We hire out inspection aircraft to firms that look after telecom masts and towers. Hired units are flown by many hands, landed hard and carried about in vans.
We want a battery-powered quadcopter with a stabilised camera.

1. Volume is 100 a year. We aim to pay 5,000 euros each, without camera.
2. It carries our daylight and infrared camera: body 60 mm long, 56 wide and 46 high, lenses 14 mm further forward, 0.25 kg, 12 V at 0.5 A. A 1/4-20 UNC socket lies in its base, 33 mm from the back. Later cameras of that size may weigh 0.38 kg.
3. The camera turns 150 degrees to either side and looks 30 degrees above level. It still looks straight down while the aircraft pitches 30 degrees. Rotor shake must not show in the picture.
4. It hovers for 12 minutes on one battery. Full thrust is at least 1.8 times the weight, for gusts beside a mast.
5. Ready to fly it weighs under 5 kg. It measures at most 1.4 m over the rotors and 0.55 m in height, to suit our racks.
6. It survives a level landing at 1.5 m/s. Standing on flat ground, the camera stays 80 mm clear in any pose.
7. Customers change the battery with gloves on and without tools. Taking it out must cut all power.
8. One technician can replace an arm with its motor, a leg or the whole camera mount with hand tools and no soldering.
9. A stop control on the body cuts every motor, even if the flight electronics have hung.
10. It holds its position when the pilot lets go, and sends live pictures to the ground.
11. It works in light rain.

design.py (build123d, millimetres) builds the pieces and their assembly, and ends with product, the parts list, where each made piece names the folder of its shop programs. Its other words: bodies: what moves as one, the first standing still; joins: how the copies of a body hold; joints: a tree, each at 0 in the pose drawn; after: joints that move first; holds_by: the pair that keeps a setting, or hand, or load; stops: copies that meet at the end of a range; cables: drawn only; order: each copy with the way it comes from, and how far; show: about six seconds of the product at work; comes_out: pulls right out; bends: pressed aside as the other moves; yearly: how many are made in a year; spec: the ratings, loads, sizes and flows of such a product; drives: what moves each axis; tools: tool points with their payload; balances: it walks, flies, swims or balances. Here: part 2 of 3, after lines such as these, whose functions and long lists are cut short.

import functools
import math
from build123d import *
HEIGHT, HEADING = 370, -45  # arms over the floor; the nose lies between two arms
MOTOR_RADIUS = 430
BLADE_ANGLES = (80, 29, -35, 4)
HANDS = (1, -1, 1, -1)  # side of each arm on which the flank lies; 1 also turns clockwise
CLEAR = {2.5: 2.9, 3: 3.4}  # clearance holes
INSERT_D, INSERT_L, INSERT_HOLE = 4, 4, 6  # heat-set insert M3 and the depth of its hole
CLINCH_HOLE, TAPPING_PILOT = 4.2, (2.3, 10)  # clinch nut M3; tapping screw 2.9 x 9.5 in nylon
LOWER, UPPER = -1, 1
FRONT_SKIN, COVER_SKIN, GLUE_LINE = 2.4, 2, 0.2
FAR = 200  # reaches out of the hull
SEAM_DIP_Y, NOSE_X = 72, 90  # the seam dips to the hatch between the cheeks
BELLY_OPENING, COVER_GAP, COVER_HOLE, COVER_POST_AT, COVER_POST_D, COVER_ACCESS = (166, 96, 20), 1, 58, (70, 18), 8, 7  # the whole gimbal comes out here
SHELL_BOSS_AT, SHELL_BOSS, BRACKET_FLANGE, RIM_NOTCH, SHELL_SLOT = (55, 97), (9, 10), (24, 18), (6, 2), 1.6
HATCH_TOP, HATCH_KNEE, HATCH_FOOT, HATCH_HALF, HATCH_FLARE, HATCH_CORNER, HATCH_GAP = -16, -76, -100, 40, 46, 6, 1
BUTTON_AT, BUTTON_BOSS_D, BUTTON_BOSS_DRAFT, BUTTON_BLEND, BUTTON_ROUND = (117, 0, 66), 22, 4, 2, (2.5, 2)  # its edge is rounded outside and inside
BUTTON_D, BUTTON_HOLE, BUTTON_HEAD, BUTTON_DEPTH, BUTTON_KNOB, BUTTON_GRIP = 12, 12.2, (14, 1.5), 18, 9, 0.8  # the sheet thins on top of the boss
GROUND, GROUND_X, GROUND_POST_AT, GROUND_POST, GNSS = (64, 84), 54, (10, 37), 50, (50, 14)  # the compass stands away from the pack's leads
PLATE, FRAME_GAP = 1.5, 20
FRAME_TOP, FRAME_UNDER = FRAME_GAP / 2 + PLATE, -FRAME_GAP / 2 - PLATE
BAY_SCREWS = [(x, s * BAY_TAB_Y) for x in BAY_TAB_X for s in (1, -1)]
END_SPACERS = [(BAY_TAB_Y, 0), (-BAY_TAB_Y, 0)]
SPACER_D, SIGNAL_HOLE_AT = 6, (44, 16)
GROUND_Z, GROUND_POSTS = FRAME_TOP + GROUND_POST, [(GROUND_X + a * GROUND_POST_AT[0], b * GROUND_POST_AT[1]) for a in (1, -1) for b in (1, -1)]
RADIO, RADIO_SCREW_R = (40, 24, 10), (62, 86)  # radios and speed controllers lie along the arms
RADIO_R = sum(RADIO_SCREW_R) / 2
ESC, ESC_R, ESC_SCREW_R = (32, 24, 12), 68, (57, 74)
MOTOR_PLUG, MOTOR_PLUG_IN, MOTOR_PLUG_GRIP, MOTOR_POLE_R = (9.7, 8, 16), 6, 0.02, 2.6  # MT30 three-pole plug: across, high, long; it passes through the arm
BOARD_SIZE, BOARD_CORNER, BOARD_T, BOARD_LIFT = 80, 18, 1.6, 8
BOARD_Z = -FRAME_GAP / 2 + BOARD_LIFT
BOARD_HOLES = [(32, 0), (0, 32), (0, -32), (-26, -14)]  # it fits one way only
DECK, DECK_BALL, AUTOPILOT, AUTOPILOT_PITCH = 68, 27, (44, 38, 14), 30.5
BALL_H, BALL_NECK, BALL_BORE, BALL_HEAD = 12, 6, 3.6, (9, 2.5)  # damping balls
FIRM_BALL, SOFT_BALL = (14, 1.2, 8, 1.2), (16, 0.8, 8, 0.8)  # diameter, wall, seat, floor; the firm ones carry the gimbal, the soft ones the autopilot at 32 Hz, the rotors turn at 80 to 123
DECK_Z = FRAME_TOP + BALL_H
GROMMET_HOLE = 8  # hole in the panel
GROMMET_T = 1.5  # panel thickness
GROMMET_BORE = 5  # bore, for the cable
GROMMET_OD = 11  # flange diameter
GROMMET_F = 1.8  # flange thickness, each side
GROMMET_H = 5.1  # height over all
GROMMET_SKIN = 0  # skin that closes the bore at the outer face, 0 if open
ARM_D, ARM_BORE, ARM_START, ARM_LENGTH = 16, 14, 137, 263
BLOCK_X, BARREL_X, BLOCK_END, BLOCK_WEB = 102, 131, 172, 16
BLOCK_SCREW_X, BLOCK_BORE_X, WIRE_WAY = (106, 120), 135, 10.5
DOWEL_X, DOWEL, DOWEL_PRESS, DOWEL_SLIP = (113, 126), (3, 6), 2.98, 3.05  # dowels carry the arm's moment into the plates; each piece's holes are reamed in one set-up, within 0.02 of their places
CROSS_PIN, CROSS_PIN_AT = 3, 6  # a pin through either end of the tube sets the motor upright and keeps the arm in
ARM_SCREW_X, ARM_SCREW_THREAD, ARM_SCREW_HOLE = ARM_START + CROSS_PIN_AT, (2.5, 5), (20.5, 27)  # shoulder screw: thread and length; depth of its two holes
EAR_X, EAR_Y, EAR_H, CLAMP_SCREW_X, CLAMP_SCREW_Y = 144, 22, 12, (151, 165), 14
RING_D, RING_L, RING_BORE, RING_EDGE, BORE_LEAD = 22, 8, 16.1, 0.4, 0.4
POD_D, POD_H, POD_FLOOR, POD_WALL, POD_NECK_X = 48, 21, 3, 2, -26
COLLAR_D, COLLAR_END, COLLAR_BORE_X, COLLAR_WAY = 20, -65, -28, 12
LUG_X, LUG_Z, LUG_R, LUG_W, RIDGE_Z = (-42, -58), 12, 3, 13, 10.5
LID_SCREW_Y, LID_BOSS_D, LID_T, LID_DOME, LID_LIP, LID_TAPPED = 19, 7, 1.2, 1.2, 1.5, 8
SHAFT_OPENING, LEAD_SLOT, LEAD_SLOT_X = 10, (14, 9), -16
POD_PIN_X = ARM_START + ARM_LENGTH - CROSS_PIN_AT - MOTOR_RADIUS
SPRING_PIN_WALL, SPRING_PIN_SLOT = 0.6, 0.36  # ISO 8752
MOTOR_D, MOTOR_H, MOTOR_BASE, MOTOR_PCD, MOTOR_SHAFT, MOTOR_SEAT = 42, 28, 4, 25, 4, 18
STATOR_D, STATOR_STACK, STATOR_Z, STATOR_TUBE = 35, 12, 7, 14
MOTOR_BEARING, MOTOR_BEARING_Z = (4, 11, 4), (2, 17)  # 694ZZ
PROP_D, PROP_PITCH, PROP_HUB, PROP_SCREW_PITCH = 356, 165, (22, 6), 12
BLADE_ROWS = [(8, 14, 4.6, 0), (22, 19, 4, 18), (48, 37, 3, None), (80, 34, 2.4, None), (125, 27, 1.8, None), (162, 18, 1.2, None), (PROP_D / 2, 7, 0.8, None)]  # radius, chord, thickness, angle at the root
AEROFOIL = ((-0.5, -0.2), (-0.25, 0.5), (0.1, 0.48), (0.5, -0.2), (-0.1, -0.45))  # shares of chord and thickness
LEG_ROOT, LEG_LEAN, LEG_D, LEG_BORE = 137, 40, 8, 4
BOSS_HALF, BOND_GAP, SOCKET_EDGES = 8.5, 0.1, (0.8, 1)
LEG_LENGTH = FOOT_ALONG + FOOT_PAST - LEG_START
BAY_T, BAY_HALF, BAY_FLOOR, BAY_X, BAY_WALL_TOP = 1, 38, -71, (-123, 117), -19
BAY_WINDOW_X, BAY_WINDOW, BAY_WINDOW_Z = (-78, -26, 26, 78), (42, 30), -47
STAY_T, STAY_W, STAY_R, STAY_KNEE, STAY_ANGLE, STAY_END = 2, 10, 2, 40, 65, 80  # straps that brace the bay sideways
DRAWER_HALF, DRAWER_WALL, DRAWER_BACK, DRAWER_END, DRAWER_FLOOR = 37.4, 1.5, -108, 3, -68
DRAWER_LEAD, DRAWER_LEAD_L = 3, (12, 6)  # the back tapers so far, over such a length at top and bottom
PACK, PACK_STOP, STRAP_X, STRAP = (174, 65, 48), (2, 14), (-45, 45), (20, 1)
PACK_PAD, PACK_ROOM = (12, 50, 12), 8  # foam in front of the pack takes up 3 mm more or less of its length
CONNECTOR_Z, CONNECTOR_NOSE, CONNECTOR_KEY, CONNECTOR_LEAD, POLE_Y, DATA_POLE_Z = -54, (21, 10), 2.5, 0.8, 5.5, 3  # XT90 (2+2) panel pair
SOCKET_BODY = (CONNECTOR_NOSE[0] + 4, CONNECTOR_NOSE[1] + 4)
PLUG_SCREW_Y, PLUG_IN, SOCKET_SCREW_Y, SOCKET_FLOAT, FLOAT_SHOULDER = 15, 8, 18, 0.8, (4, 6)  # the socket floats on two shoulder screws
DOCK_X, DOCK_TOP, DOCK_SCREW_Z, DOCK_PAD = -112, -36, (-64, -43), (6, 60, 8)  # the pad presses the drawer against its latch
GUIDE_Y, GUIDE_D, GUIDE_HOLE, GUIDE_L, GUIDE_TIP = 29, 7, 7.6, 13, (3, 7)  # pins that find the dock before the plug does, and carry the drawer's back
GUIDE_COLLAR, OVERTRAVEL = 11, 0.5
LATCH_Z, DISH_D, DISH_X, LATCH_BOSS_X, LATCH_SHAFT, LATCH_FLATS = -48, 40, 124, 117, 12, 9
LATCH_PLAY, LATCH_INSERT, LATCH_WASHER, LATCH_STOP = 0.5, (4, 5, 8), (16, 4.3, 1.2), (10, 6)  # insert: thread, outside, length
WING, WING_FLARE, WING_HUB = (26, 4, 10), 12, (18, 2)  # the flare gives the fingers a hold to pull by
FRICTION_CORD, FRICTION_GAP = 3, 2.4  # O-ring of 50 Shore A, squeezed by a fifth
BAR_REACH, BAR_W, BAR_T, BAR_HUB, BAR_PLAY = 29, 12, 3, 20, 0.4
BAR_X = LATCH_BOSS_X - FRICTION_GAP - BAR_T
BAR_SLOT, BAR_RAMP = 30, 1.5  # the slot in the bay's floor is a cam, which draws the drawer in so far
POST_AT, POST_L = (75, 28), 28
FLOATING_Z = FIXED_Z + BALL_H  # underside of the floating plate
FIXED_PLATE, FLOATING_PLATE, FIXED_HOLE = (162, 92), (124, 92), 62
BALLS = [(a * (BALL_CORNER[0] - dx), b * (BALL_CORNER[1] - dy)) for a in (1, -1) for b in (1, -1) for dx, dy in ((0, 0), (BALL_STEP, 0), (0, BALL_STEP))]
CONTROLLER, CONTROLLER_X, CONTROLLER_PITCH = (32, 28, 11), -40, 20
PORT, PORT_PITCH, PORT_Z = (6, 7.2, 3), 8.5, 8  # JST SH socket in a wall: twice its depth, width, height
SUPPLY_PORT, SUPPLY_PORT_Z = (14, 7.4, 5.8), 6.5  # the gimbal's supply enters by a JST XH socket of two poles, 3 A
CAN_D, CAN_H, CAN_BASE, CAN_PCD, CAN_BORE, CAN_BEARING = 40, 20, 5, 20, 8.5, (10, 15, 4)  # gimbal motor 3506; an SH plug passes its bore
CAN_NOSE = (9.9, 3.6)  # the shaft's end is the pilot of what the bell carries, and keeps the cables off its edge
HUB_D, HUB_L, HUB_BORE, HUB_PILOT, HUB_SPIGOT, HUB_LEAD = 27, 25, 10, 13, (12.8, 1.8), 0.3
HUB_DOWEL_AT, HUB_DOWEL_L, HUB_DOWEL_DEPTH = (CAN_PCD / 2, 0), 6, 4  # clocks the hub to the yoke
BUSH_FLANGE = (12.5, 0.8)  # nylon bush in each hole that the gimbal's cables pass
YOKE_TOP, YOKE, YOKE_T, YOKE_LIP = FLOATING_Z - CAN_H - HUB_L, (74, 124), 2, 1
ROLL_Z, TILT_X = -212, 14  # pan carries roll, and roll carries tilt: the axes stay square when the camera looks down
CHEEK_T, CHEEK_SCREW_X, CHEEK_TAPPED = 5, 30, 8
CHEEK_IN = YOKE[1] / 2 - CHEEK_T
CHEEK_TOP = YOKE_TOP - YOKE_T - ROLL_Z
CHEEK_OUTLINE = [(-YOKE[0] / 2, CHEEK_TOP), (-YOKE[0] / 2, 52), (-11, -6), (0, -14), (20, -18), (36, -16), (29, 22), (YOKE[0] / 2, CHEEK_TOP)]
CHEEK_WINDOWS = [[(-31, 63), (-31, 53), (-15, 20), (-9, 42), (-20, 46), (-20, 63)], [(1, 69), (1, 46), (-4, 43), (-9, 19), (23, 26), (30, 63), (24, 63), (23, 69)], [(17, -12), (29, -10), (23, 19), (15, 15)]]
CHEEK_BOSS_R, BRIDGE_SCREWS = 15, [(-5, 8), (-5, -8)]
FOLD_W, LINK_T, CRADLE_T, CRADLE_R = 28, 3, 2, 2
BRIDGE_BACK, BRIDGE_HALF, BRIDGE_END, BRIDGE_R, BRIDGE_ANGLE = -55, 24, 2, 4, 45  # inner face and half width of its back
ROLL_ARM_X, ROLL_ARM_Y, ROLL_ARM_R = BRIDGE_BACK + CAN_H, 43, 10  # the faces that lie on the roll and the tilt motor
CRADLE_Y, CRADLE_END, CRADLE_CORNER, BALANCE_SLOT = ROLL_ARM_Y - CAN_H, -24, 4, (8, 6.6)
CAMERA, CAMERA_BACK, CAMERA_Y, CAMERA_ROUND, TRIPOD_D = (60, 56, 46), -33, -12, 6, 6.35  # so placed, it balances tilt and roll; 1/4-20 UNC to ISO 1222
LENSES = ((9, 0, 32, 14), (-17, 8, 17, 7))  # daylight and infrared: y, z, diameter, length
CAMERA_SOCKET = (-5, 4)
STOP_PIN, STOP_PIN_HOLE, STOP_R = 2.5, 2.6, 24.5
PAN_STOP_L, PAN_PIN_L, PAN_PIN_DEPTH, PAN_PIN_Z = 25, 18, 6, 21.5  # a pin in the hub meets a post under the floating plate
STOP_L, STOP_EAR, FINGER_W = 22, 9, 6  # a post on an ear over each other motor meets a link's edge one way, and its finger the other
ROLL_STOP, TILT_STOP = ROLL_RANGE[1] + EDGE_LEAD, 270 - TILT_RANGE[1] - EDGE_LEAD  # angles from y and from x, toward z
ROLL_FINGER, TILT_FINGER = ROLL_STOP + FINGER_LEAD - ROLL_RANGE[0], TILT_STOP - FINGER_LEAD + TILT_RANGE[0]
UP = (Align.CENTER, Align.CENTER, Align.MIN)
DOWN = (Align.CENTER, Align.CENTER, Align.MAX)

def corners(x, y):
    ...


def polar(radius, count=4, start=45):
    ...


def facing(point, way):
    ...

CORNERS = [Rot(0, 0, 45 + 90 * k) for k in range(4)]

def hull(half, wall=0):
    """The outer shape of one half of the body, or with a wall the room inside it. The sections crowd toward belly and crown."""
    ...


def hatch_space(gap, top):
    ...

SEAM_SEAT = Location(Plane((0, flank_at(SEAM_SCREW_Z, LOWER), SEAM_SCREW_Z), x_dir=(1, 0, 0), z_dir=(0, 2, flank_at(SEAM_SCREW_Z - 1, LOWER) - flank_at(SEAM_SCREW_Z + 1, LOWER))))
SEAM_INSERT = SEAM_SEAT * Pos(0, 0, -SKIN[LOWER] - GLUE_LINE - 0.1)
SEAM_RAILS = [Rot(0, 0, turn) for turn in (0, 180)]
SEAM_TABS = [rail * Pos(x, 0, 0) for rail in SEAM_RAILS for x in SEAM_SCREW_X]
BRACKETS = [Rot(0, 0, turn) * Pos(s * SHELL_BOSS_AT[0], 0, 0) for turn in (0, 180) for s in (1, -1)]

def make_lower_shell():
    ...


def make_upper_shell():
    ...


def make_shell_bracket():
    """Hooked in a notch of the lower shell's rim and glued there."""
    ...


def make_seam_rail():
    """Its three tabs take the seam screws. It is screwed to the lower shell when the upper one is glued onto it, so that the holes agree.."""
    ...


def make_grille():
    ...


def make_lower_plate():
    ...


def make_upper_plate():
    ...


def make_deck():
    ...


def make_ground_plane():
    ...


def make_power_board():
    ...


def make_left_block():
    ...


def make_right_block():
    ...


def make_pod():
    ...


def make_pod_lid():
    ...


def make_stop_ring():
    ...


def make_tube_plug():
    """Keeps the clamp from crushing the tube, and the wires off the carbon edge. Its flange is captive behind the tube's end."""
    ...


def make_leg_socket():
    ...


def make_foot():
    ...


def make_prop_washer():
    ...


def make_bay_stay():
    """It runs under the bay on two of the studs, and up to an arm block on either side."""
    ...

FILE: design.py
def make_drawer():
    low, inner, top = (Align.MIN, Align.CENTER, Align.MIN), DRAWER_HALF - DRAWER_WALL, HATCH_TOP - HATCH_GAP
    under = DRAWER_FLOOR - DRAWER_WALL
    with BuildPart() as tray:
        with BuildSketch(Plane.YZ.offset(DRAWER_BACK)) as section:
            with Locations((0, BAY_FLOOR)):
                Rectangle(2 * DRAWER_HALF, top - 0.3 - BAY_FLOOR, align=(Align.CENTER, Align.MIN))
            chamfer(section.vertices().group_by(Axis.Y)[0], 0.8)
            with Locations((0, DRAWER_FLOOR)):
                Rectangle(2 * inner, FAR, align=(Align.CENTER, Align.MIN), mode=Mode.SUBTRACT)
            with Locations((0, under)):
                Rectangle(2 * inner - 3, 5, align=(Align.CENTER, Align.MAX), mode=Mode.SUBTRACT)  # leaves two skids
        extrude(amount=FAR - DRAWER_BACK)
        with Locations((DRAWER_BACK, 0, under)):
            Box(DRAWER_END, 2 * inner, PACK[2] - 4, align=low)
        with BuildSketch(Plane.XZ):  # leads into the bay
            Polygon((DRAWER_BACK, top - DRAWER_LEAD), (DRAWER_BACK + DRAWER_LEAD_L[0], top), (DRAWER_BACK, top), align=None)
            Polygon((DRAWER_BACK, BAY_FLOOR), (DRAWER_BACK + DRAWER_LEAD_L[1], BAY_FLOOR), (DRAWER_BACK, BAY_FLOOR + DRAWER_LEAD), align=None)
        extrude(amount=FAR, both=True, mode=Mode.SUBTRACT)
        with BuildSketch():
            Polygon((DRAWER_BACK, inner + 0.3), (DRAWER_BACK + DRAWER_END, DRAWER_HALF), (DRAWER_BACK, DRAWER_HALF), align=None)
            mirror(about=Plane.XZ)
        extrude(amount=FAR, both=True, mode=Mode.SUBTRACT)
        with BuildSketch(Plane.XZ) as stops:  # end stops of the pack
            with Locations((-PACK[0] / 2, DRAWER_FLOOR)):
                Rectangle(PACK_STOP[0], PACK_STOP[1] / 2, align=(Align.MAX, Align.MIN))
            chamfer(stops.vertices().group_by(Axis.Y)[-1].sort_by(Axis.X)[-1], 1.2)
            with Locations((PACK[0] / 2 + PACK_ROOM, DRAWER_FLOOR)):
                Rectangle(*PACK_STOP, align=Align.MIN)
        extrude(amount=inner, both=True)
        for side in (1, -1):
            guide = facing((DRAWER_BACK, side * GUIDE_Y, CONNECTOR_Z), (-1, 0, 0))
            with Locations(guide):
                Cylinder(GUIDE_COLLAR / 2, DRAWER_BACK - DOCK_X - OVERTRAVEL, align=UP)
                Cylinder(GUIDE_D / 2, GUIDE_L, align=UP)
            with Locations(guide * Pos(0, 0, GUIDE_L)):
                Cone(GUIDE_D / 2, GUIDE_TIP[0] / 2, GUIDE_TIP[1], align=UP)
        with BuildSketch(Plane.XZ):
            with Locations(*[(x, -40) for x in BAY_WINDOW_X]):
                RectangleRounded(44, 34, 6)
        extrude(amount=FAR, both=True, mode=Mode.SUBTRACT)
        with BuildSketch(Plane.XY.offset(BAY_FLOOR)):
            RectangleRounded(56, 50, 6)
            with Locations(*corners(STRAP_X[1], PACK[1] / 2 + STRAP[1] / 2)):
                Rectangle(STRAP[0] + 1, STRAP[1] + 1.6)
        extrude(amount=DRAWER_FLOOR - BAY_FLOOR, mode=Mode.SUBTRACT)
        with Locations((BAR_X - BAR_PLAY, -BAR_W / 2, under)):
            Box(BAR_T + 2 * BAR_PLAY, BAR_SLOT, DRAWER_WALL, align=Align.MIN, mode=Mode.SUBTRACT)
        with BuildSketch(Plane.YZ.offset(DRAWER_BACK)):
            with Locations((0, CONNECTOR_Z)):
                RectangleRounded(CONNECTOR_NOSE[0] + 1, CONNECTOR_NOSE[1] + 1, 1)
            with Locations((PLUG_SCREW_Y, CONNECTOR_Z), (-PLUG_SCREW_Y, CONNECTOR_Z)):
                Circle(CLEAR[3] / 2)
        extrude(amount=DRAWER_END, mode=Mode.SUBTRACT)
        with Locations(facing((DISH_X - 2, 0, LATCH_Z), (1, 0, 0))):
            Cylinder(DISH_D / 2 + 1.5, 30, align=UP)
            Cylinder(BAR_HUB / 2 + 1, DISH_X - 2 - LATCH_BOSS_X, align=DOWN)
        with Locations((BAR_X - 1, BAR_REACH - 3, LATCH_Z + BAR_W / 2)):
            Box(40, *LATCH_STOP, align=(Align.MIN, Align.MAX, Align.MIN))  # stops the open bar
    with BuildPart() as room:
        add(hull(LOWER, FRONT_SKIN))
        add(tray.part, mode=Mode.SUBTRACT)
    front = hatch_space(HATCH_GAP, top)
    with BuildPart() as drawer:
        add(hull(LOWER))
        add(front, mode=Mode.INTERSECT)
        add(room.part, mode=Mode.SUBTRACT)
        add(tray.part.split(Plane.YZ.offset(NOSE_X), Keep.BOTTOM))
        with Locations(facing((DISH_X, 0, LATCH_Z), (1, 0, 0))):
            Cylinder(DISH_D / 2, 30, align=UP, mode=Mode.SUBTRACT)
            Cylinder(LATCH_SHAFT / 2, 20, mode=Mode.SUBTRACT)
    return drawer.part


def make_latch_wing():
    """z out of the nose, from the floor of the dish; the wing lies along x."""
    shoulder, shaft = DISH_X - BAR_X - BAR_T, (LATCH_SHAFT - LATCH_PLAY) / 2
    with BuildPart() as wing:
        with BuildSketch():
            SlotOverall(*WING[:2])
        extrude(amount=WING[2], taper=-WING_FLARE)
        fillet(wing.edges().group_by(Axis.Z)[-1], 1.2)
        Cylinder(WING_HUB[0] / 2, WING_HUB[1], align=UP)
        Cylinder(shaft, shoulder, align=DOWN)
        with BuildSketch(Plane.XY.offset(-shoulder)):
            Circle(shaft)
            Rectangle(LATCH_SHAFT, LATCH_FLATS - LATCH_PLAY, mode=Mode.INTERSECT)
        extrude(amount=-BAR_T)
        with Locations((0, 0, -shoulder - BAR_T)):
            Cylinder(LATCH_INSERT[1] / 2, LATCH_INSERT[2] + 2, align=UP, mode=Mode.SUBTRACT)
    return wing.part


def make_latch_bar():
    with BuildPart() as bar:
        with BuildSketch() as outline:
            Rectangle(BAR_REACH, BAR_W, align=(Align.MIN, Align.CENTER))
            fillet(outline.vertices().group_by(Axis.X)[-1], 2)
            Circle(BAR_HUB / 2)
        extrude(amount=BAR_T)
        with BuildSketch():
            Circle(LATCH_SHAFT / 2)
            Rectangle(LATCH_SHAFT + 1, LATCH_FLATS, mode=Mode.INTERSECT)
        extrude(amount=BAR_T, mode=Mode.SUBTRACT)
    return bar.part


# ---------------------------------------------------------------- isolator and gimbal

def make_fixed_plate():
    with BuildPart() as plate:
        with BuildSketch() as outline:
            Rectangle(*FIXED_PLATE)
            chamfer(outline.vertices(), 13)
            fillet(outline.vertices(), 5)
            Circle(FIXED_HOLE / 2, mode=Mode.SUBTRACT)
            with GridLocations(108, 0, 2, 1):
                RectangleRounded(38, 26, 6, mode=Mode.SUBTRACT)
        extrude(amount=PLATE)
        with Locations(*BALLS):
            Hole(BALL_NECK / 2)
        with Locations(*corners(*POST_AT), *corners(*COVER_POST_AT)):
            Hole(CLEAR[3] / 2)
    return plate.part


def make_floating_plate():
    with BuildPart() as plate:
        with BuildSketch():
            RectangleRounded(*FLOATING_PLATE, 8)
            with Locations((44, 0)):
                RectangleRounded(24, 26, 6, mode=Mode.SUBTRACT)
            with GridLocations(0, 64, 1, 2):
                RectangleRounded(56, 16, 6, mode=Mode.SUBTRACT)
        extrude(amount=PLATE)
        Hole(HUB_BORE / 2)
        with Locations(*BALLS):
            Hole(BALL_NECK / 2)
        with Locations(*polar(CAN_PCD / 2)):
            Hole(CLEAR[2.5] / 2)
        with Locations((CONTROLLER_X, 0)):
            with GridLocations(CONTROLLER_PITCH, 0, 2, 1):
                Hole(CLEAR[3] / 2)
        with Locations((STOP_R, 0)):
            Hole(CLEAR[3] / 2)
    return plate.part


PAN_PIN = facing((PAN_PIN_DEPTH - HUB_D / 2, 0, PAN_PIN_Z), (-1, 0, 0))


def make_pan_hub():
    with BuildPart() as hub:
        Cylinder(HUB_D / 2, HUB_L, align=UP)
        Cylinder(HUB_SPIGOT[0] / 2, HUB_SPIGOT[1], align=DOWN)  # pilot in the yoke
        chamfer(hub.edges().sort_by(Axis.Z)[0], HUB_LEAD)
        with Locations((0, 0, HUB_L)):
            CounterSinkHole(HUB_BORE / 2, HUB_BORE / 2 + HUB_LEAD, counter_sink_angle=90)
        with Locations(*polar(CAN_PCD / 2)):
            Hole(CLEAR[2.5] / 2)
        with Locations(HUB_DOWEL_AT):
            Cylinder(STOP_PIN_HOLE / 2, HUB_DOWEL_DEPTH, align=UP, mode=Mode.SUBTRACT)
        with Locations(PAN_PIN):
            Cylinder(STOP_PIN_HOLE / 2, PAN_PIN_L, align=UP, mode=Mode.SUBTRACT)
    return hub.part


def make_yoke_top():
    with BuildPart() as top:
        with BuildSketch():
            RectangleRounded(YOKE[0], YOKE[1] + 2 * YOKE_LIP, 2)
            with Locations(*corners(18, 33)):
                RectangleRounded(24, 30, 5, mode=Mode.SUBTRACT)
        extrude(amount=YOKE_T)
        Hole(HUB_PILOT / 2)
        with Locations(HUB_DOWEL_AT):
            Hole(CLEAR[2.5] / 2)
        with Locations(*polar(CAN_PCD / 2), *corners(CHEEK_SCREW_X, CHEEK_IN + CHEEK_T / 2)):
            Hole(CLEAR[2.5] / 2)
    return top.part


def cheek_outline():
    with BuildSketch() as outline:
        Polygon(*CHEEK_OUTLINE, align=None)
        fillet([v for v in outline.vertices() if v.Y < CHEEK_TOP - 1], 4)
        Circle(CHEEK_BOSS_R)
    for points in CHEEK_WINDOWS:
        with BuildSketch() as window:
            Polygon(*points, align=None)
            fillet(window.vertices(), 1.5)
        with BuildSketch() as pierced:
            add(outline.sketch)
            add(window.sketch, mode=Mode.SUBTRACT)
        outline = pierced
    return outline.sketch


CHEEK_SCREWS = [facing((side * CHEEK_SCREW_X, CHEEK_TOP, CHEEK_T / 2), (0, 1, 0)) for side in (1, -1)]


def make_cheek():
    outline = cheek_outline()
    with BuildPart() as cheek:
        extrude(outline, amount=CHEEK_T)
        with Locations(*BRIDGE_SCREWS):
            Hole(CLEAR[3] / 2)
        with Locations(*CHEEK_SCREWS):
            Cylinder(2.5 / 2, CHEEK_TAPPED, align=DOWN, mode=Mode.SUBTRACT)  # M2.5
    return cheek.part


def can_seat(ear=None, finger=None):
    """A link's round end on a gimbal motor, with the ear of a stop post or a finger at such an angle."""
    with BuildSketch() as seat:
        Circle(FOLD_W / 2)
        for angle, width in ((ear, STOP_EAR), (finger, FINGER_W)):
            if angle is not None:
                with PolarLocations(STOP_R / 2, 1, angle):
                    SlotCenterToCenter(STOP_R, width)
    return seat.sketch


def can_holes(ear=None):
    with BuildSketch() as holes:
        Circle(HUB_BORE / 2)
        with Locations(*polar(CAN_PCD / 2)):
            Circle(CLEAR[2.5] / 2)
        if ear is not None:
            with PolarLocations(STOP_R, 1, ear):
                Circle(CLEAR[3] / 2)
    return holes.sketch


BRIDGE_KNEE = BRIDGE_BACK + (CHEEK_IN - LINK_T - BRIDGE_HALF) * math.tan(math.radians(BRIDGE_ANGLE))


def make_roll_bridge():
    """A folded strap from cheek to cheek, with the roll motor on its back."""
    seat, holes, mitre = can_seat(ear=ROLL_STOP), can_holes(ROLL_STOP), LINK_T * math.tan(math.radians(BRIDGE_ANGLE / 2))
    inner = [(BRIDGE_BACK, BRIDGE_HALF), (BRIDGE_KNEE, CHEEK_IN - LINK_T)]
    outer = [(BRIDGE_BACK - LINK_T, BRIDGE_HALF + mitre), (BRIDGE_KNEE - mitre, CHEEK_IN)]
    with BuildPart() as bridge:
        with BuildSketch() as strap:
            side = [*inner, (BRIDGE_END, CHEEK_IN - LINK_T), (BRIDGE_END, CHEEK_IN), *outer[::-1]]
            Polygon(*side, *[(x, -y) for x, y in side[::-1]], align=None)
            for points, radius in ((inner, BRIDGE_R), (outer, BRIDGE_R + LINK_T)):
                fillet([strap.vertices().sort_by_distance((x, s * y))[0] for x, y in points for s in (1, -1)], radius)
        extrude(amount=FOLD_W / 2, both=True)
        extrude(Plane.YZ.offset(BRIDGE_BACK) * seat, amount=-LINK_T)
        extrude(Plane.YZ.offset(BRIDGE_BACK) * holes, amount=-LINK_T, mode=Mode.SUBTRACT)
        with BuildSketch(Plane.XZ):
            with Locations(*BRIDGE_SCREWS):
                Circle(CLINCH_HOLE / 2)
        extrude(amount=CHEEK_IN, both=True, mode=Mode.SUBTRACT)
    return bridge.part


def make_roll_arm():
    """A folded strap from the roll motor's bell to the tilt motor's base."""
    on_roll, on_tilt = Plane.YZ.offset(ROLL_ARM_X), Plane.XZ.offset(-ROLL_ARM_Y) * Pos(TILT_X, 0)
    roll_end, tilt_end, roll_holes, tilt_holes = can_seat(finger=ROLL_FINGER), can_seat(ear=TILT_STOP), can_holes(), can_holes(TILT_STOP)
    with BuildPart() as arm:
        with BuildSketch() as strap:
            with Locations((ROLL_ARM_X, 0)):
                Rectangle(TILT_X - ROLL_ARM_X, ROLL_ARM_Y + LINK_T, align=Align.MIN)
            fillet(strap.vertices().group_by(Axis.X)[0].sort_by(Axis.Y)[-1], ROLL_ARM_R + LINK_T)
            with Locations((ROLL_ARM_X + LINK_T, ROLL_ARM_Y)):
                RectangleRounded(FAR, FAR, ROLL_ARM_R, align=(Align.MIN, Align.MAX), mode=Mode.SUBTRACT)
        extrude(amount=FOLD_W / 2, both=True)
        extrude(on_roll * roll_end, amount=LINK_T)
        extrude(on_tilt * tilt_end, amount=-LINK_T)
        extrude(on_roll * roll_holes, amount=LINK_T, mode=Mode.SUBTRACT)
        extrude(on_tilt * tilt_holes, amount=-LINK_T, mode=Mode.SUBTRACT)
    return arm.part


def make_cradle():
    """A folded angle about the tilt axis, under the camera."""
    floor, on_bell, seat, holes = -CAMERA[2] / 2, Plane.XZ.offset(-CRADLE_Y), can_seat(finger=TILT_FINGER), can_holes()
    with BuildPart() as cradle:
        with BuildSketch(Plane.YZ) as angle:
            with Locations((CRADLE_Y, 0)):
                Rectangle(CRADLE_Y - CRADLE_END, CRADLE_T - floor, align=Align.MAX)
            fillet(angle.vertices().group_by(Axis.X)[-1].sort_by(Axis.Y)[0], CRADLE_R + CRADLE_T)
            with Locations((CRADLE_Y - CRADLE_T, floor)):
                RectangleRounded(FAR, FAR, CRADLE_R, align=(Align.MAX, Align.MIN), mode=Mode.SUBTRACT)
        extrude(amount=FOLD_W / 2, both=True)
        fillet(cradle.edges().filter_by(Axis.Z).group_by(Axis.Y)[0], CRADLE_CORNER)
        extrude(on_bell * seat, amount=CRADLE_T)
        extrude(on_bell * holes, amount=CRADLE_T, mode=Mode.SUBTRACT)
        with BuildSketch(Plane.XY.offset(floor)):
            with Locations((0, CAMERA_Y)):
                SlotCenterToCenter(*BALANCE_SLOT, rotation=90)  # the camera slides here to balance the roll
        extrude(amount=-CRADLE_T, mode=Mode.SUBTRACT)
    return cradle.part


# ---------------------------------------------------------------- bought parts

def make_tube(outside, bore, length):
    with BuildPart() as tube:
        Cylinder(outside / 2, length, align=UP)
        Hole(bore / 2)
    return tube.part


def make_arm_tube():
    """Both cross holes are drilled in one jig, square to each other."""
    with BuildPart() as tube:
        add(make_tube(ARM_D, ARM_BORE, ARM_LENGTH))
        with Locations(facing((0, 0, CROSS_PIN_AT), (1, 0, 0)), facing((0, 0, ARM_LENGTH - CROSS_PIN_AT), (0, 1, 0))):
            Cylinder(CROSS_PIN / 2, 2 * ARM_D, mode=Mode.SUBTRACT)
    return tube.part


def make_screw(d, length, head, height, key, domed=False):
    with BuildPart() as screw:
        Cylinder(d / 2, length, align=DOWN)
        chamfer(screw.edges().sort_by(Axis.Z)[0], 0.12 * d)
        with BuildSketch(Plane.XZ):
            with BuildLine():
                if domed:
                    Polyline((0.4 * d, height), (0, height), (0, 0), (head / 2, 0), (head / 2, 0.15 * height))
                    RadiusArc((0.4 * d, height), (head / 2, 0.15 * height), 0.6 * head)
                else:
                    Polyline((0, height), (0, 0), (head / 2, 0), (head / 2, 0.9 * height), (head / 2 - 0.1 * height, height), close=True)
            make_face()
        revolve(axis=Axis.Z)
        with BuildSketch(Plane.XY.offset(height)):
            RegularPolygon(key / 2, 6, major_radius=False)
        extrude(amount=-0.55 * height, mode=Mode.SUBTRACT)
    return screw.part


@functools.cache
def make_cap_screw(d, length):
    return make_screw(d, length, *{2.5: (4.5, 2.5, 2), 3: (5.5, 3, 2.5)}[d])


@functools.cache
def make_button_screw(d, length):
    return make_screw(d, length, *{2.5: (4.7, 1.4, 1.5), 3: (5.7, 1.65, 2), 4: (7.6, 2.2, 2.5)}[d], domed=True)


def make_tapping_screw():
    with BuildPart() as screw:
        with BuildSketch(Plane.XZ):
            Polygon((0, -9.5), (0.3, -9.5), (1.45, -7.2), (1.45, 0), (2.75, 0), (2.75, 1.4), (1.8, 2.4), (0, 2.4), align=None)
        revolve(axis=Axis.Z)
        with Locations((0, 0, 2.4)):
            Box(3, 0.7, 1.4, align=DOWN, mode=Mode.SUBTRACT)
            Box(0.7, 3, 1.4, align=DOWN, mode=Mode.SUBTRACT)
    return screw.part


def make_clinch_nut():
    with BuildPart() as nut:
        Cylinder(6.3 / 2, 1.5, align=UP)
        Cylinder(CLINCH_HOLE / 2, 0.9, align=DOWN)
        Hole(3 / 2)
    return nut.part


def make_insert(thread, outside, length):
    with BuildPart() as insert:
        Cylinder(outside / 2, length, align=DOWN)
        Hole(thread / 2)
    return insert.part


def make_stud():
    with BuildPart() as stud:
        Cylinder(3 / 2, 10, align=UP)
        chamfer(stud.edges().sort_by(Axis.Z)[-1], 0.36)
    return stud.part


def make_pin(d, length):
    with BuildPart() as pin:
        Cylinder(d / 2, length, align=UP)
        chamfer(pin.edges().filter_by(GeomType.CIRCLE), d / 10)
    return pin.part


def make_spring_pin():
    with BuildPart() as pin:
        Cylinder(CROSS_PIN / 2, COLLAR_D)
        chamfer(pin.edges().filter_by(GeomType.CIRCLE), SPRING_PIN_WALL / 2)
        Hole(CROSS_PIN / 2 - SPRING_PIN_WALL)
        with Locations((0, -CROSS_PIN / 2)):
            Box(SPRING_PIN_SLOT, CROSS_PIN, COLLAR_D, mode=Mode.SUBTRACT)
    return pin.part


def make_nut(across, height, bore):
    with BuildPart() as nut:
        with BuildSketch():
            RegularPolygon(across / 2, 6, major_radius=False)
        extrude(amount=height)
        Hole(bore / 2)
    return nut.part


def make_shoulder_screw(d, shoulder, thread, length):
    """Its head bears on z = 0; the shoulder is ground to f9."""
    with BuildPart() as screw:
        Cylinder(1.75 * d / 2, 0.75 * d, align=UP)
        with BuildSketch(Plane.XY.offset(0.75 * d)):
            RegularPolygon(1, 6, major_radius=False)
        extrude(amount=-1.5, mode=Mode.SUBTRACT)
        Cylinder((d - 0.03) / 2, shoulder, align=DOWN)
        Cylinder(thread / 2, shoulder + length, align=DOWN)
        chamfer(screw.edges().sort_by(Axis.Z)[0], 0.12 * thread)
    return screw.part


def make_pad(size):
    """Self-adhesive foam, drawn at its free thickness; its back lies on x = 0."""
    with BuildPart() as pad:
        Box(*size, align=(Align.MIN, Align.CENTER, Align.CENTER))
    return pad.part


def make_o_ring():
    with BuildPart() as ring:
        Torus((LATCH_SHAFT + FRICTION_CORD) / 2, FRICTION_CORD / 2)
    return ring.part


def make_cable_bush(panel):
    with BuildPart() as bush:
        Cylinder((HUB_BORE - BOND_GAP) / 2, panel, align=DOWN)
        Cylinder(BUSH_FLANGE[0] / 2, BUSH_FLANGE[1], align=UP)
        Hole(CAN_BORE / 2)
        fillet(bush.edges().group_by(Axis.Z)[-1].sort_by(SortBy.RADIUS)[0], 0.7)
    return bush.part


def make_grommet_grommet():
    with BuildPart() as grommet:
        with Locations((0, 0, GROMMET_F / 2), (0, 0, -GROMMET_T - GROMMET_F / 2)):
            Cylinder(GROMMET_OD / 2, GROMMET_F)
        fillet(grommet.edges(), 0.4 * GROMMET_F)
        with Locations((0, 0, -GROMMET_T / 2)):
            Cylinder(GROMMET_HOLE / 2, GROMMET_T)  # the groove that the panel sits in
        with Locations((0, 0, GROMMET_F - GROMMET_SKIN)):
            Cylinder(GROMMET_BORE / 2, GROMMET_H - GROMMET_SKIN, align=(Align.CENTER, Align.CENTER, Align.MAX), mode=Mode.SUBTRACT)
        rims = grommet.edges().filter_by(GeomType.CIRCLE).filter_by(lambda e: abs(e.radius - GROMMET_BORE / 2) < 0.01).sort_by(Axis.Z)
        fillet(rims[:1] if GROMMET_SKIN else rims, 0.2 * GROMMET_F)
    return grommet.part


def make_damping_ball(diameter, wall, seat, floor):
    neck, bore, (head, tall) = BALL_NECK / 2, BALL_BORE / 2, BALL_HEAD
    with BuildPart() as ball:
        with BuildSketch(Plane.XZ):
            with BuildLine():
                end = [(seat / 2, 0), (neck, 0), (neck, -PLATE), (head / 2, -PLATE), (neck, -PLATE - tall), (bore, -PLATE - tall), (bore, floor)]
                Polyline(*end)
                Polyline(*[(r, BALL_H - z) for r, z in end])
                ThreePointArc((seat / 2, 0), (diameter / 2, BALL_H / 2), (seat / 2, BALL_H))
                ThreePointArc((bore, floor), (diameter / 2 - wall, BALL_H / 2), (bore, BALL_H - floor))
            make_face()
        revolve(axis=Axis.Z)
    return ball.part


def make_motor_base():
    with BuildPart() as base:
        with BuildSketch():
            Circle(MOTOR_D / 2)
            with PolarLocations(-LEAD_SLOT_X - 1, 4):
                SlotOverall(12, 8, rotation=90, mode=Mode.SUBTRACT)  # air and leads
        extrude(amount=MOTOR_BASE)
        Cylinder(STATOR_TUBE / 2, MOTOR_BEARING_Z[1] + MOTOR_BEARING[2], align=UP)
        Hole(MOTOR_BEARING[1] / 2 - 1)
        Cylinder(MOTOR_BEARING[1] / 2, MOTOR_BEARING_Z[0] + MOTOR_BEARING[2], align=UP, mode=Mode.SUBTRACT)
        with Locations((0, 0, MOTOR_BEARING_Z[1])):
            Cylinder(MOTOR_BEARING[1] / 2, MOTOR_BEARING[2], align=UP, mode=Mode.SUBTRACT)
        with Locations(*polar(MOTOR_PCD / 2)):
            Hole(3 / 2)
    return base.part


def make_stator(outside, bore, start, stack, overhang):
    with BuildPart() as stator:
        with Locations((0, 0, start + stack / 2)):
            Cylinder(outside / 2, stack)
            Cylinder(outside / 2 - 1, stack + 2 * overhang)  # the coils stand out of the teeth
            Hole(bore / 2)
            with PolarLocations(0.44 * outside, 12, 15):
                Box(0.25 * outside, 1.4, 2 * stack + 4 * overhang, mode=Mode.SUBTRACT)
    return stator.part


def make_magnets(stator, start, stack):
    with BuildPart() as magnets:
        with BuildSketch(Plane.XY.offset(start)):
            Circle(stator / 2 + 2)
            Circle(stator / 2 + 0.3, mode=Mode.SUBTRACT)
            with PolarLocations(stator / 2 + 0.6, 14):
                Rectangle(2, 1.5, mode=Mode.SUBTRACT)
        extrude(amount=stack)
    return magnets.part


def make_motor_bell():
    rim, inside, shoulder = MOTOR_D / 2, STATOR_D / 2 + 2, MOTOR_H - 2
    with BuildPart() as bell:
        with BuildSketch(Plane.XZ):
            Polygon((0, 0.4), (MOTOR_SHAFT / 2, 0.4), (MOTOR_SHAFT / 2, MOTOR_H - 7), (3, MOTOR_H - 7), (3, MOTOR_H - 6), (inside, MOTOR_H - 6), (inside, MOTOR_BASE + 0.5),
                    (rim, MOTOR_BASE + 0.5), (rim, shoulder - 4), (rim - 5, shoulder), (MOTOR_SEAT / 2, shoulder), (MOTOR_SEAT / 2, MOTOR_H),
                    (MOTOR_SHAFT / 2, MOTOR_H), (MOTOR_SHAFT / 2, MOTOR_H + 4), (0, MOTOR_H + 4), align=None)
        revolve(axis=Axis.Z)
        with Locations(*[(x, y, MOTOR_H) for x, y in polar(12.5, 6, 30)]):
            Cylinder(3, 7, align=DOWN, mode=Mode.SUBTRACT)  # cooling openings
        with Locations(*[(x, y, MOTOR_H) for x, y in polar(PROP_SCREW_PITCH / 2, 2, 0)]):
            Cylinder(3 / 2, 5, align=DOWN, mode=Mode.SUBTRACT)
    return bell.part


def make_propeller(hand):
    """hand 1 turns clockwise from above. The hub's upper face lies on z = 0."""
    hub_d, hub_t = PROP_HUB
    with BuildPart() as propeller:
        for radius, chord, thick, root_angle in BLADE_ROWS:
            angle = math.degrees(math.atan(PROP_PITCH / (2 * math.pi * radius))) if root_angle is None else root_angle
            wide = max(chord - hub_d, 0)
            place = Pos(hand * wide / 3, -hub_t / 2 - wide / 16) * Rot(0, 0, -hand * angle)
            nose, crest, back, tail, belly = ((place * Pos(hand * u * chord, v * thick)).position for u, v in AEROFOIL)
            with BuildSketch(Plane.YZ.offset(radius)):
                with BuildLine():
                    Spline(nose, crest, back, tail)
                    Spline(tail, belly, nose)
                make_face()
        blade = loft()
        add(blade, rotation=(0, 0, 180))
        Cylinder(hub_d / 2, hub_t, align=DOWN)
        Hole(MOTOR_SHAFT / 2)
        with Locations(*polar(PROP_SCREW_PITCH / 2, 2, 0)):
            Hole(3.2 / 2)
    return propeller.part


CAN_PORT = Rot(0, 0, 45) * Pos(CAN_D / 2, 0, CAN_BASE / 2)


def make_can_base():
    """Fixed half of a gimbal motor, with the room of its encoder."""
    with BuildPart() as base:
        Cylinder(CAN_D / 2, CAN_BASE, align=UP)
        Cylinder(CAN_BEARING[1] / 2 + 1, CAN_H - 5, align=UP)
        Hole(CAN_BEARING[1] / 2)
        with Locations(*polar(CAN_PCD / 2)):
            Cylinder(2.5 / 2, 4, align=UP, mode=Mode.SUBTRACT)
        with Locations(CAN_PORT):
            Box(*PORT, mode=Mode.SUBTRACT)
    return base.part


def make_can_bell():
    with BuildPart() as bell:
        with Locations((0, 0, CAN_BASE + 0.5)):
            Cylinder(CAN_D / 2, CAN_H - CAN_BASE - 0.5, align=UP)
            chamfer(bell.edges().sort_by(Axis.Z)[-1], 1.5)
            Cylinder(CAN_D / 2 - 1.5, CAN_H - CAN_BASE - 5, align=UP, mode=Mode.SUBTRACT)
        with Locations((0, 0, 0.5)):
            Cylinder(CAN_BEARING[0] / 2, CAN_H - 1, align=UP)
        with Locations((0, 0, CAN_H)):
            Cylinder(CAN_NOSE[0] / 2, CAN_NOSE[1], align=UP)
        chamfer(bell.edges().sort_by(Axis.Z)[-1], HUB_LEAD)
        Hole(CAN_BORE / 2)
        fillet(bell.edges().group_by(Axis.Z)[-1].sort_by(SortBy.RADIUS)[0], HUB_LEAD)
        with Locations(*[(x, y, CAN_H) for x, y in polar(CAN_PCD / 2)]):
            Cylinder(2.5 / 2, 4, align=DOWN, mode=Mode.SUBTRACT)
    return bell.part


def make_unit(size, holes, sockets=(), fins=0, ports=()):
    """A boxed electronic unit with M3 holes in its base; sockets: x, y and width of each, on top; ports: the places of those in its walls."""
    with BuildPart() as unit:
        with BuildSketch():
            RectangleRounded(*size[:2], 2)
        extrude(amount=size[2])
        chamfer(unit.edges().group_by(Axis.Z)[-1], 0.6)
        with Locations(*holes):
            Cylinder(3 / 2, UNIT_THREAD, align=UP, mode=Mode.SUBTRACT)
        for x, y, width in sockets:
            with Locations((x, y, size[2])):
                Box(4.5, width, 3, align=UP)
        for place in ports:
            with Locations(place):
                Box(*PORT, mode=Mode.SUBTRACT)
        if fins:
            with Locations((0, 0, size[2])):
                with GridLocations(0, 3.4, 1, fins):
                    Box(size[0] - 18, 2, 2.5, align=DOWN, mode=Mode.SUBTRACT)
    return unit.part


UNIT_THREAD = 5.5

RADIO_HOLES, ESC_HOLES = [(r - RADIO_R, 0) for r in RADIO_SCREW_R], [(r - ESC_R, 0) for r in ESC_SCREW_R]
AUTOPILOT_HOLES = corners(AUTOPILOT_PITCH / 2, AUTOPILOT_PITCH / 2)
AUTOPILOT_SOCKETS = [(x, y, 7) for x in (17, -17) for y in (-13.5, -4.5, 4.5, 13.5)] + [(0, 13.5, 7), (0, -13.5, 7)]
CONTROLLER_HOLES = polar(CONTROLLER_PITCH / 2, 2, 0)
FRONT_PORTS = [Pos(CONTROLLER[0] / 2, k * PORT_PITCH, PORT_Z) for k in (-1, 0, 1)]  # roll motor, camera, tilt motor
SIDE_PORTS = [Pos(k * PORT_PITCH, side * CONTROLLER[1] / 2, z) * Rot(0, 0, side * 90)
              for k, side, z in ((1, 1, SUPPLY_PORT_Z), (0, 1, PORT_Z), (-1, 1, PORT_Z), (1, -1, PORT_Z))]  # supply, signal, video, pan motor
GNSS_HOLES = polar(GNSS[0] / 4, 2, 90)
GNSS_PORTS = [Rot(0, 0, 180 + turn) * Pos(GNSS[0] / 2, 0, 4) for turn in (-12, 12)]  # receiver and compass
MOTOR_POLES = polar(MOTOR_POLE_R, 3, 90)


def motor_plug_outline(play=0):
    """Round its three poles; the flat top is its key."""
    with BuildSketch() as outline:
        Polygon(*MOTOR_POLES, align=None)
        offset(amount=MOTOR_PLUG[0] / 2 - MOTOR_POLE_R + play)
        Rectangle(*[size + 2 * play for size in MOTOR_PLUG[:2]], mode=Mode.INTERSECT)
    return outline.sketch


def make_motor_plug():
    outline = motor_plug_outline()
    with BuildPart() as plug:
        extrude(Plane.YZ * outline, amount=MOTOR_PLUG[2])
        chamfer(plug.edges().group_by(Axis.X)[0], 0.4)
    return plug.part


def make_esc():
    """The motor's socket lies in its outer end."""
    outline = motor_plug_outline(-MOTOR_PLUG_GRIP)
    with BuildPart() as esc:
        with BuildSketch():
            RectangleRounded(*ESC[:2], 2)
        extrude(amount=ESC[2])
        chamfer(esc.edges().group_by(Axis.Z)[-1], 0.6)
        with Locations(*ESC_HOLES):
            Hole(3.2 / 2)
        with Locations(*[(0, side * y, ESC[2]) for y in (6.2, 9.4) for side in (1, -1)]):
            Box(ESC[0] - 6, 1.8, 2.5, align=DOWN, mode=Mode.SUBTRACT)  # fins
        extrude(Plane.YZ.offset(ESC[0] / 2) * Pos(0, ESC[2] / 2) * outline, amount=-MOTOR_PLUG_IN, mode=Mode.SUBTRACT)
    return esc.part


def make_radio():
    case = make_unit(RADIO, RADIO_HOLES, [(-15, 0, 16)], 5)
    with BuildPart() as radio:
        add(case)
        with Locations((14, 0, RADIO[2])):
            Cylinder(4, 8, align=UP)
            Cylinder(2.5, 36, align=UP)  # aerial
    return radio.part


def make_gimbal_controller():
    case = make_unit(CONTROLLER, CONTROLLER_HOLES, ports=FRONT_PORTS + SIDE_PORTS[1:])
    with BuildPart() as controller:
        add(case)
        with Locations(SIDE_PORTS[0]):
            Box(*SUPPLY_PORT, mode=Mode.SUBTRACT)
    return controller.part


def make_gnss():
    with BuildPart() as receiver:
        Cylinder(GNSS[0] / 2, GNSS[1], align=UP)
        fillet(receiver.edges().sort_by(Axis.Z)[-1], 5)
        with Locations(*GNSS_HOLES):
            Cylinder(3 / 2, UNIT_THREAD, align=UP, mode=Mode.SUBTRACT)
        with Locations(*GNSS_PORTS):
            Box(*PORT, mode=Mode.SUBTRACT)
    return receiver.part


def make_pack():
    with BuildPart() as pack:
        Box(*PACK, align=UP)
        fillet(pack.edges(), 3)
        with Locations((-PACK[0] / 2, 0, PACK[2] - 10)):
            Box(14, 17.6, 4.4, mode=Mode.SUBTRACT)  # balance socket for the charger, JST XH of seven poles
    return pack.part


def make_strap():
    width, thick = STRAP
    with BuildPart() as strap:
        with BuildSketch(Plane.YZ):
            with Locations((0, (PACK[2] - DRAWER_WALL) / 2)):
                RectangleRounded(PACK[1] + 2 * thick, PACK[2] + DRAWER_WALL + 2 * thick, 2)
                RectangleRounded(PACK[1], PACK[2] + DRAWER_WALL, 1, mode=Mode.SUBTRACT)
        extrude(amount=width / 2, both=True)
    return strap.part


def connector_outline(play=0):
    """The plug's nose; two cut corners are its key."""
    with BuildSketch() as outline:
        Rectangle(*[size + 2 * play for size in CONNECTOR_NOSE])
        chamfer(outline.vertices().group_by(Axis.X)[0], CONNECTOR_KEY)
    return outline.sketch


def make_battery_plug():
    """Its flange seats on z = 0; the nose points to +z."""
    outline, nose = connector_outline(), DRAWER_END + DRAWER_BACK - DOCK_X + PLUG_IN
    with BuildPart() as plug:
        extrude(outline, amount=nose)
        chamfer(plug.edges().group_by(Axis.Z)[-1], CONNECTOR_LEAD)
        Box(2 * PLUG_SCREW_Y + 8, SOCKET_BODY[1], 5.5, align=DOWN)
        Box(*CONNECTOR_NOSE, 8, align=DOWN)
        with Locations(*polar(POLE_Y, 2, 0)):
            Cylinder(2.25, nose, align=UP, mode=Mode.SUBTRACT)
        with Locations(*polar(DATA_POLE_Z, 2, 90)):
            Cylinder(0.55, nose, align=UP, mode=Mode.SUBTRACT)
        with Locations(*polar(PLUG_SCREW_Y, 2, 0)):
            Hole(3 / 2)
    return plug.part


def make_battery_socket():
    """Its flange lies behind z = 0, on the dock's back; it opens to +z."""
    pocket, mouth, depth = connector_outline(0.2), DOCK_X - BAY_X[0], PLUG_IN + 2 * OVERTRAVEL
    with BuildPart() as socket:
        with BuildSketch(Plane.XY.offset(mouth)):
            RectangleRounded(*SOCKET_BODY, 1)
        extrude(amount=-2 * mouth)
        extrude(Plane.XY.offset(mouth) * pocket, amount=-depth, mode=Mode.SUBTRACT)
        chamfer(socket.faces().sort_by(Axis.Z)[-1].inner_wires()[0].edges(), CONNECTOR_LEAD)
        Box(2 * SOCKET_SCREW_Y + 10, SOCKET_BODY[1], FLOAT_SHOULDER[1] - 0.3, align=DOWN)
        with Locations(*polar(POLE_Y, 2, 0)):
            Cylinder(2.22, mouth - 2, align=UP)
        with Locations(*polar(DATA_POLE_Z, 2, 90)):
            Cylinder(0.5, mouth - 3, align=UP)
        with Locations(*polar(SOCKET_SCREW_Y, 2, 0)):
            Hole(FLOAT_SHOULDER[0] / 2 + SOCKET_FLOAT)
    return socket.part


def make_stop_button():
    with BuildPart() as button:
        Cylinder(BUTTON_HEAD[0] / 2, BUTTON_HEAD[1], align=UP)
        chamfer(button.edges().sort_by(Axis.Z)[-1], 0.8)
        Cylinder(BUTTON_KNOB / 2, BUTTON_HEAD[1] + 0.3, align=UP)
        Cylinder(BUTTON_D / 2, 12, align=DOWN)
        Cylinder(BUTTON_D / 2 - 1, BUTTON_DEPTH, align=DOWN)
        with Locations((0, 2.5, -BUTTON_DEPTH), (0, -2.5, -BUTTON_DEPTH)):
            Box(2.2, 0.5, 5, align=DOWN)
    return button.part


def make_camera():
    """About the tilt axis; it looks along x."""
    front, top = CAMERA_BACK + CAMERA[0], CAMERA[2] / 2
    with BuildPart() as camera:
        with BuildSketch(Plane.YZ.offset(CAMERA_BACK)):
            with Locations((CAMERA_Y, 0)):
                RectangleRounded(*CAMERA[1:], CAMERA_ROUND)
        extrude(amount=CAMERA[0])
        chamfer(camera.edges().group_by(Axis.X)[-1], 1)
        fillet(camera.edges().group_by(Axis.X)[0], CAMERA_ROUND - 1)
        for y, z, d, length in LENSES:
            with Locations(facing((front, CAMERA_Y + y, z), (1, 0, 0))):
                Cylinder(d / 2, length, align=UP)
            with Locations(facing((front + length, CAMERA_Y + y, z), (1, 0, 0))):
                Cone(d / 2 - 4, d / 2 - 1.5, 2.5, align=DOWN, mode=Mode.SUBTRACT)
        with Locations((0, CAMERA_Y, -top)):
            Cylinder(TRIPOD_D / 2, 7, align=UP, mode=Mode.SUBTRACT)
        with Locations(Pos(*CAMERA_SOCKET, top) * X_WAY):
            Box(*PORT, mode=Mode.SUBTRACT)
    return camera.part


# ---------------------------------------------------------------- places

BODY = Pos(0, 0, HEIGHT) * Rot(0, 0, HEADING)
ARMS = [BODY * corner for corner in CORNERS]
PODS = [arm * Pos(MOTOR_RADIUS, 0, 0) for arm in ARMS]
OVER = Rot(180, 0, 0)  # upside down
MOTORS = [pod * Pos(0, 0, -POD_H / 2) * OVER for pod in PODS]
PROPS = [Pos(pod.position) * Pos(0, 0, -POD_H / 2 - MOTOR_H) * Rot(0, 0, angle) for pod, angle in zip(PODS, BLADE_ANGLES)]
BELLS = [prop * Pos(0, 0, MOTOR_H) * OVER for prop in PROPS]
ROLL = BODY * Pos(0, 0, ROLL_Z)
TILT = ROLL * Pos(TILT_X, 0, 0)
X_WAY = Rot(0, 90, 0)
CANS = [BODY * Pos(0, 0, FLOATING_Z) * OVER * Rot(0, 0, 90), ROLL * Pos(BRIDGE_BACK, 0, 0) * X_WAY * Rot(0, 0, 180), TILT * Pos(0, ROLL_ARM_Y, 0) * Rot(90, 0, 0) * Rot(0, 0, 90)]  # pan, roll, tilt
LATCH = BODY * Pos(0, 0, LATCH_Z) * X_WAY
PLUG = BODY * Location(Plane((DRAWER_BACK + DRAWER_END, 0, CONNECTOR_Z), x_dir=(0, 1, 0), z_dir=(-1, 0, 0)))
SOCKET = BODY * Location(Plane((BAY_X[0], 0, CONNECTOR_Z), x_dir=(0, 1, 0), z_dir=(1, 0, 0)))
RADIOS = [arm * Pos(RADIO_R, 0, FRAME_TOP) for arm in ARMS[1:3]]
ESCS = [arm * Pos(ESC_R, 0, -FRAME_GAP / 2) for arm in ARMS]
MOTOR_PLUGS = [place * Pos(ESC[0] / 2 - MOTOR_PLUG_IN, 0, ESC[2] / 2) for place in ESCS]
RECEIVER = BODY * Pos(GROUND_X, 0, GROUND_Z + PLATE)
GIMBAL_CONTROLLER = BODY * Pos(CONTROLLER_X, 0, FLOATING_Z + PLATE)
BUSHES = [CANS[0] * Pos(0, 0, CAN_H + HUB_L + HUB_SPIGOT[1]), *[can * Pos(0, 0, -LINK_T) * OVER for can in CANS[1:]]]
BUSHED = ["Pan hub-1", "Roll bridge-1", "Roll arm-1"]
STOP_POSTS = [ROLL * facing((BRIDGE_BACK, *polar(STOP_R, 1, ROLL_STOP)[0]), (1, 0, 0)), TILT * Rot(0, -TILT_STOP, 0) * facing((STOP_R, ROLL_ARM_Y, 0), (0, -1, 0))]
BRIDGE_SEATS = [ROLL * facing((x, side * CHEEK_IN, z), (0, side, 0)) for side in (1, -1) for x, z in BRIDGE_SCREWS]


def heads_up(place, points, z):
    return [place * Pos(x, y, z) for x, y in points]


def heads_down(place, points, z):
    return [place * Pos(x, y, z) * OVER for x, y in points]


if __name__ == "__main__":
    left_block, right_block, pod, lid, ring, plug = make_left_block(), make_right_block(), make_pod(), make_pod_lid(), make_stop_ring(), make_tube_plug()
    bracket, seam_rail, stay, cheek = make_shell_bracket(), make_seam_rail(), make_bay_stay(), make_cheek()
    leg_socket, foot, prop_washer = make_leg_socket(), make_foot(), make_prop_washer()
    arm_tube, leg_tube = make_arm_tube(), make_tube(LEG_D, LEG_BORE, LEG_LENGTH)
    frame_spacer, board_spacer, post, ground_post, stop_post = (make_tube(SPACER_D, 3, length) for length in (FRAME_GAP, BOARD_LIFT, POST_L, GROUND_POST, STOP_L))
    motor_base, motor_bell = make_motor_base(), make_motor_bell()
    motor_stator, motor_magnets = make_stator(STATOR_D, STATOR_TUBE, STATOR_Z, STATOR_STACK, 2.5), make_magnets(STATOR_D, STATOR_Z, STATOR_STACK)
    motor_bearing, motor_clip = make_tube(MOTOR_BEARING[1], MOTOR_BEARING[0], MOTOR_BEARING[2]), make_tube(7, MOTOR_SHAFT, 0.6)
    clockwise, anticlockwise = make_propeller(1), make_propeller(-1)
    can_base, can_bell, can_bearing = make_can_base(), make_can_bell(), make_tube(CAN_BEARING[1], CAN_BEARING[0], CAN_BEARING[2])
    can_stator, can_magnets = make_stator(CAN_D - 7, CAN_BEARING[1] + 2, CAN_BASE + 2, 6, 1.5), make_magnets(CAN_D - 7, CAN_BASE + 2, 6)
    can_encoder = make_tube(CAN_BEARING[1], CAN_BEARING[0] + 1, 2.5)
    firm_ball, soft_ball = make_damping_ball(*FIRM_BALL), make_damping_ball(*SOFT_BALL)
    insert, stud, clinch_nut, tapping_screw = make_insert(3, INSERT_D, INSERT_L), make_stud(), make_clinch_nut(), make_tapping_screw()
    strap, radio, esc, motor_plug = make_strap(), make_radio(), make_esc(), make_motor_plug()
    dowel, spring_pin, arm_screw, float_screw = make_pin(*DOWEL), make_spring_pin(), make_shoulder_screw(CROSS_PIN, FRAME_GAP, *ARM_SCREW_THREAD), make_shoulder_screw(*FLOAT_SHOULDER, 3, 5)
    m3x5, m3x6, m3x8, m25x5, m25x6, m25x8 = (make_button_screw(d, length) for d in (3, 2.5) for length in (5, 6, 8))
    bush, grommet = make_cable_bush(LINK_T), make_grommet_grommet()
    block_screws = [(x, 0) for x in BLOCK_SCREW_X]
    can_screws = polar(CAN_PCD / 2)

    assembly = Compound(children=[
        BODY * make_lower_shell(),  # Lower shell-1
        BODY * make_upper_shell(),  # Upper shell-1
        BODY * make_grille(),  # Grille-1
        *[BODY * place * bracket for place in BRACKETS],  # Shell bracket
        *[BODY * place * seam_rail for place in SEAM_RAILS],  # Seam rail
        *[BODY * place * Pos(0, SHELL_BOSS_AT[1], FRAME_UNDER) * insert for place in BRACKETS],  # Insert
        *[BODY * place * SEAM_INSERT * insert for place in SEAM_TABS],  # Insert
        *[at * insert for at in heads_down(SOCKET, polar(SOCKET_SCREW_Y, 2, 0), 0)],  # Insert
        *[at * m3x6 for at in heads_up(BODY, corners(*SHELL_BOSS_AT), -FRAME_GAP / 2)],  # Shell screw
        *[BODY * place * SEAM_SEAT * m3x6 for place in SEAM_TABS],  # Seam screw
        BODY * Pos(BUTTON_AT) * make_stop_button(),  # Stop button-1
        BODY * Pos(BUTTON_AT) * Pos(0, 0, -BUTTON_GRIP) * OVER * make_nut(14, 3, BUTTON_D),  # Button nut-1
        *[at * ground_post for at in heads_up(BODY, GROUND_POSTS, FRAME_TOP)],  # Receiver post
        RECEIVER * Pos(0, 0, -PLATE) * make_ground_plane(),  # Ground plane-1
        *[at * m3x6 for at in heads_down(BODY, GROUND_POSTS, FRAME_GAP / 2) + heads_up(BODY, GROUND_POSTS, GROUND_Z + PLATE)],  # Ground plane screw
        RECEIVER * make_gnss(),  # Satellite receiver-1
        *[at * m3x6 for at in heads_down(RECEIVER, GNSS_HOLES, -PLATE)],  # Receiver screw
        BODY * Pos(0, 0, FRAME_UNDER) * make_lower_plate(),  # Lower plate-1
        BODY * Pos(0, 0, FRAME_GAP / 2) * make_upper_plate(),  # Upper plate-1
        *[arm * left_block for arm in ARMS[0::2]],  # Left arm block
        *[arm * right_block for arm in ARMS[1::2]],  # Right arm block
        *[arm * Pos(x, 0, z) * dowel for arm in ARMS for z in (FRAME_UNDER, FRAME_TOP - DOWEL[1]) for x in DOWEL_X],  # Block dowel
        *[at * m3x6 for arm in ARMS for at in heads_down(arm, block_screws[1:], FRAME_UNDER)],  # Lower block screw
        *[at * m3x8 for arm in ARMS for at in heads_down(arm, block_screws[:1], FRAME_UNDER - STAY_T)],  # Stay screw
        *[at * m3x6 for arm in ARMS for at in heads_up(arm, block_screws, FRAME_TOP)],  # Upper block screw
        *[arm * Pos(x, hand * CLAMP_SCREW_Y, EAR_H / 2) * make_cap_screw(3, 12) for arm, hand in zip(ARMS, HANDS) for x in CLAMP_SCREW_X],  # Clamp screw
        *[at * frame_spacer for at in heads_up(BODY, BAY_SCREWS + END_SPACERS, -FRAME_GAP / 2)],  # Frame spacer
        *[at * m3x8 for at in heads_down(BODY, BAY_SCREWS, FRAME_UNDER - BAY_T)],  # Bay screw
        *[at * m3x6 for at in heads_down(BODY, END_SPACERS, FRAME_UNDER) + heads_up(BODY, BAY_SCREWS + END_SPACERS, FRAME_TOP)],  # Spacer screw
        BODY * Pos(0, 0, BOARD_Z) * make_power_board(),  # Power board-1
        *[at * board_spacer for at in heads_up(BODY, BOARD_HOLES, -FRAME_GAP / 2)],  # Board spacer
        *[at * m3x5 for at in heads_down(BODY, BOARD_HOLES, FRAME_UNDER) + heads_up(BODY, BOARD_HOLES, BOARD_Z + BOARD_T)],  # Board screw
        *[place * esc for place in ESCS],  # Speed controller
        *[at * make_button_screw(3, 16) for place in ESCS for at in heads_up(place, ESC_HOLES, ESC[2])],  # Speed controller screw
        *[at * clinch_nut for place in ESCS for at in heads_down(place, ESC_HOLES, -PLATE)],  # Clinch nut
        *[place * motor_plug for place in MOTOR_PLUGS],  # Motor plug
        RADIOS[0] * radio,  # Video transmitter-1
        RADIOS[1] * radio,  # Command radio-1
        *[at * m3x6 for place in RADIOS for at in heads_down(place, RADIO_HOLES, -PLATE)],  # Radio screw
        *[at * soft_ball for at in heads_up(BODY, corners(DECK_BALL, DECK_BALL), FRAME_TOP)],  # Deck damper
        BODY * Pos(0, 0, DECK_Z) * make_deck(),  # Avionics deck-1
        BODY * Pos(0, 0, DECK_Z + PLATE) * make_unit(AUTOPILOT, AUTOPILOT_HOLES, AUTOPILOT_SOCKETS),  # Flight controller-1
        *[at * m3x6 for at in heads_down(BODY, AUTOPILOT_HOLES, DECK_Z)],  # Flight controller screw
        *[arm * Pos(ARM_START, 0, 0) * X_WAY * arm_tube for arm in ARMS],  # Arm tube
        *[arm * Pos(x, 0, 0) * X_WAY * ring for arm in ARMS for x in (BLOCK_END, MOTOR_RADIUS + COLLAR_END - RING_L)],  # Stop ring
        *[arm * Pos(x, 0, 0) * turn * plug for arm in ARMS for x, turn in ((ARM_START, X_WAY), (ARM_START + ARM_LENGTH, Rot(0, -90, 90)))],  # Tube plug
        *[arm * Pos(ARM_SCREW_X, 0, FRAME_GAP / 2) * arm_screw for arm in ARMS],  # Arm screw
        *[place * facing((POD_PIN_X, 0, 0), (0, 1, 0)) * spring_pin for place in PODS],  # Pod pin
        *[place * pod for place in PODS],  # Motor pod
        *[place * facing((x, LUG_W / 2, LUG_Z), (0, 1, 0)) * make_cap_screw(2.5, 12) for place in PODS for x in LUG_X],  # Collar screw
        *[place * Pos(0, 0, POD_H / 2) * lid for place in PODS],  # Pod lid
        *[at * m25x5 for place in PODS for at in heads_up(place, polar(LID_SCREW_Y, 2, 90), POD_H / 2 + LID_T)],  # Lid screw
        *[at * make_cap_screw(3, 6) for place in PODS for at in heads_up(place, polar(MOTOR_PCD / 2), POD_FLOOR - POD_H / 2)],  # Motor screw
        *[place * motor_base for place in MOTORS],  # Motor base
        *[place * motor_stator for place in MOTORS],  # Motor stator
        *[place * Pos(0, 0, z) * motor_bearing for place in MOTORS for z in MOTOR_BEARING_Z],  # Motor bearing
        *[place * motor_bell for place in BELLS],  # Motor bell
        *[place * motor_magnets for place in BELLS],  # Motor magnets
        *[place * Pos(0, 0, MOTOR_BEARING_Z[0] - 0.6) * motor_clip for place in BELLS],  # Motor clip
        *[place * clockwise for place in PROPS[0::2]],  # Clockwise propeller
        *[place * anticlockwise for place in PROPS[1::2]],  # Anticlockwise propeller
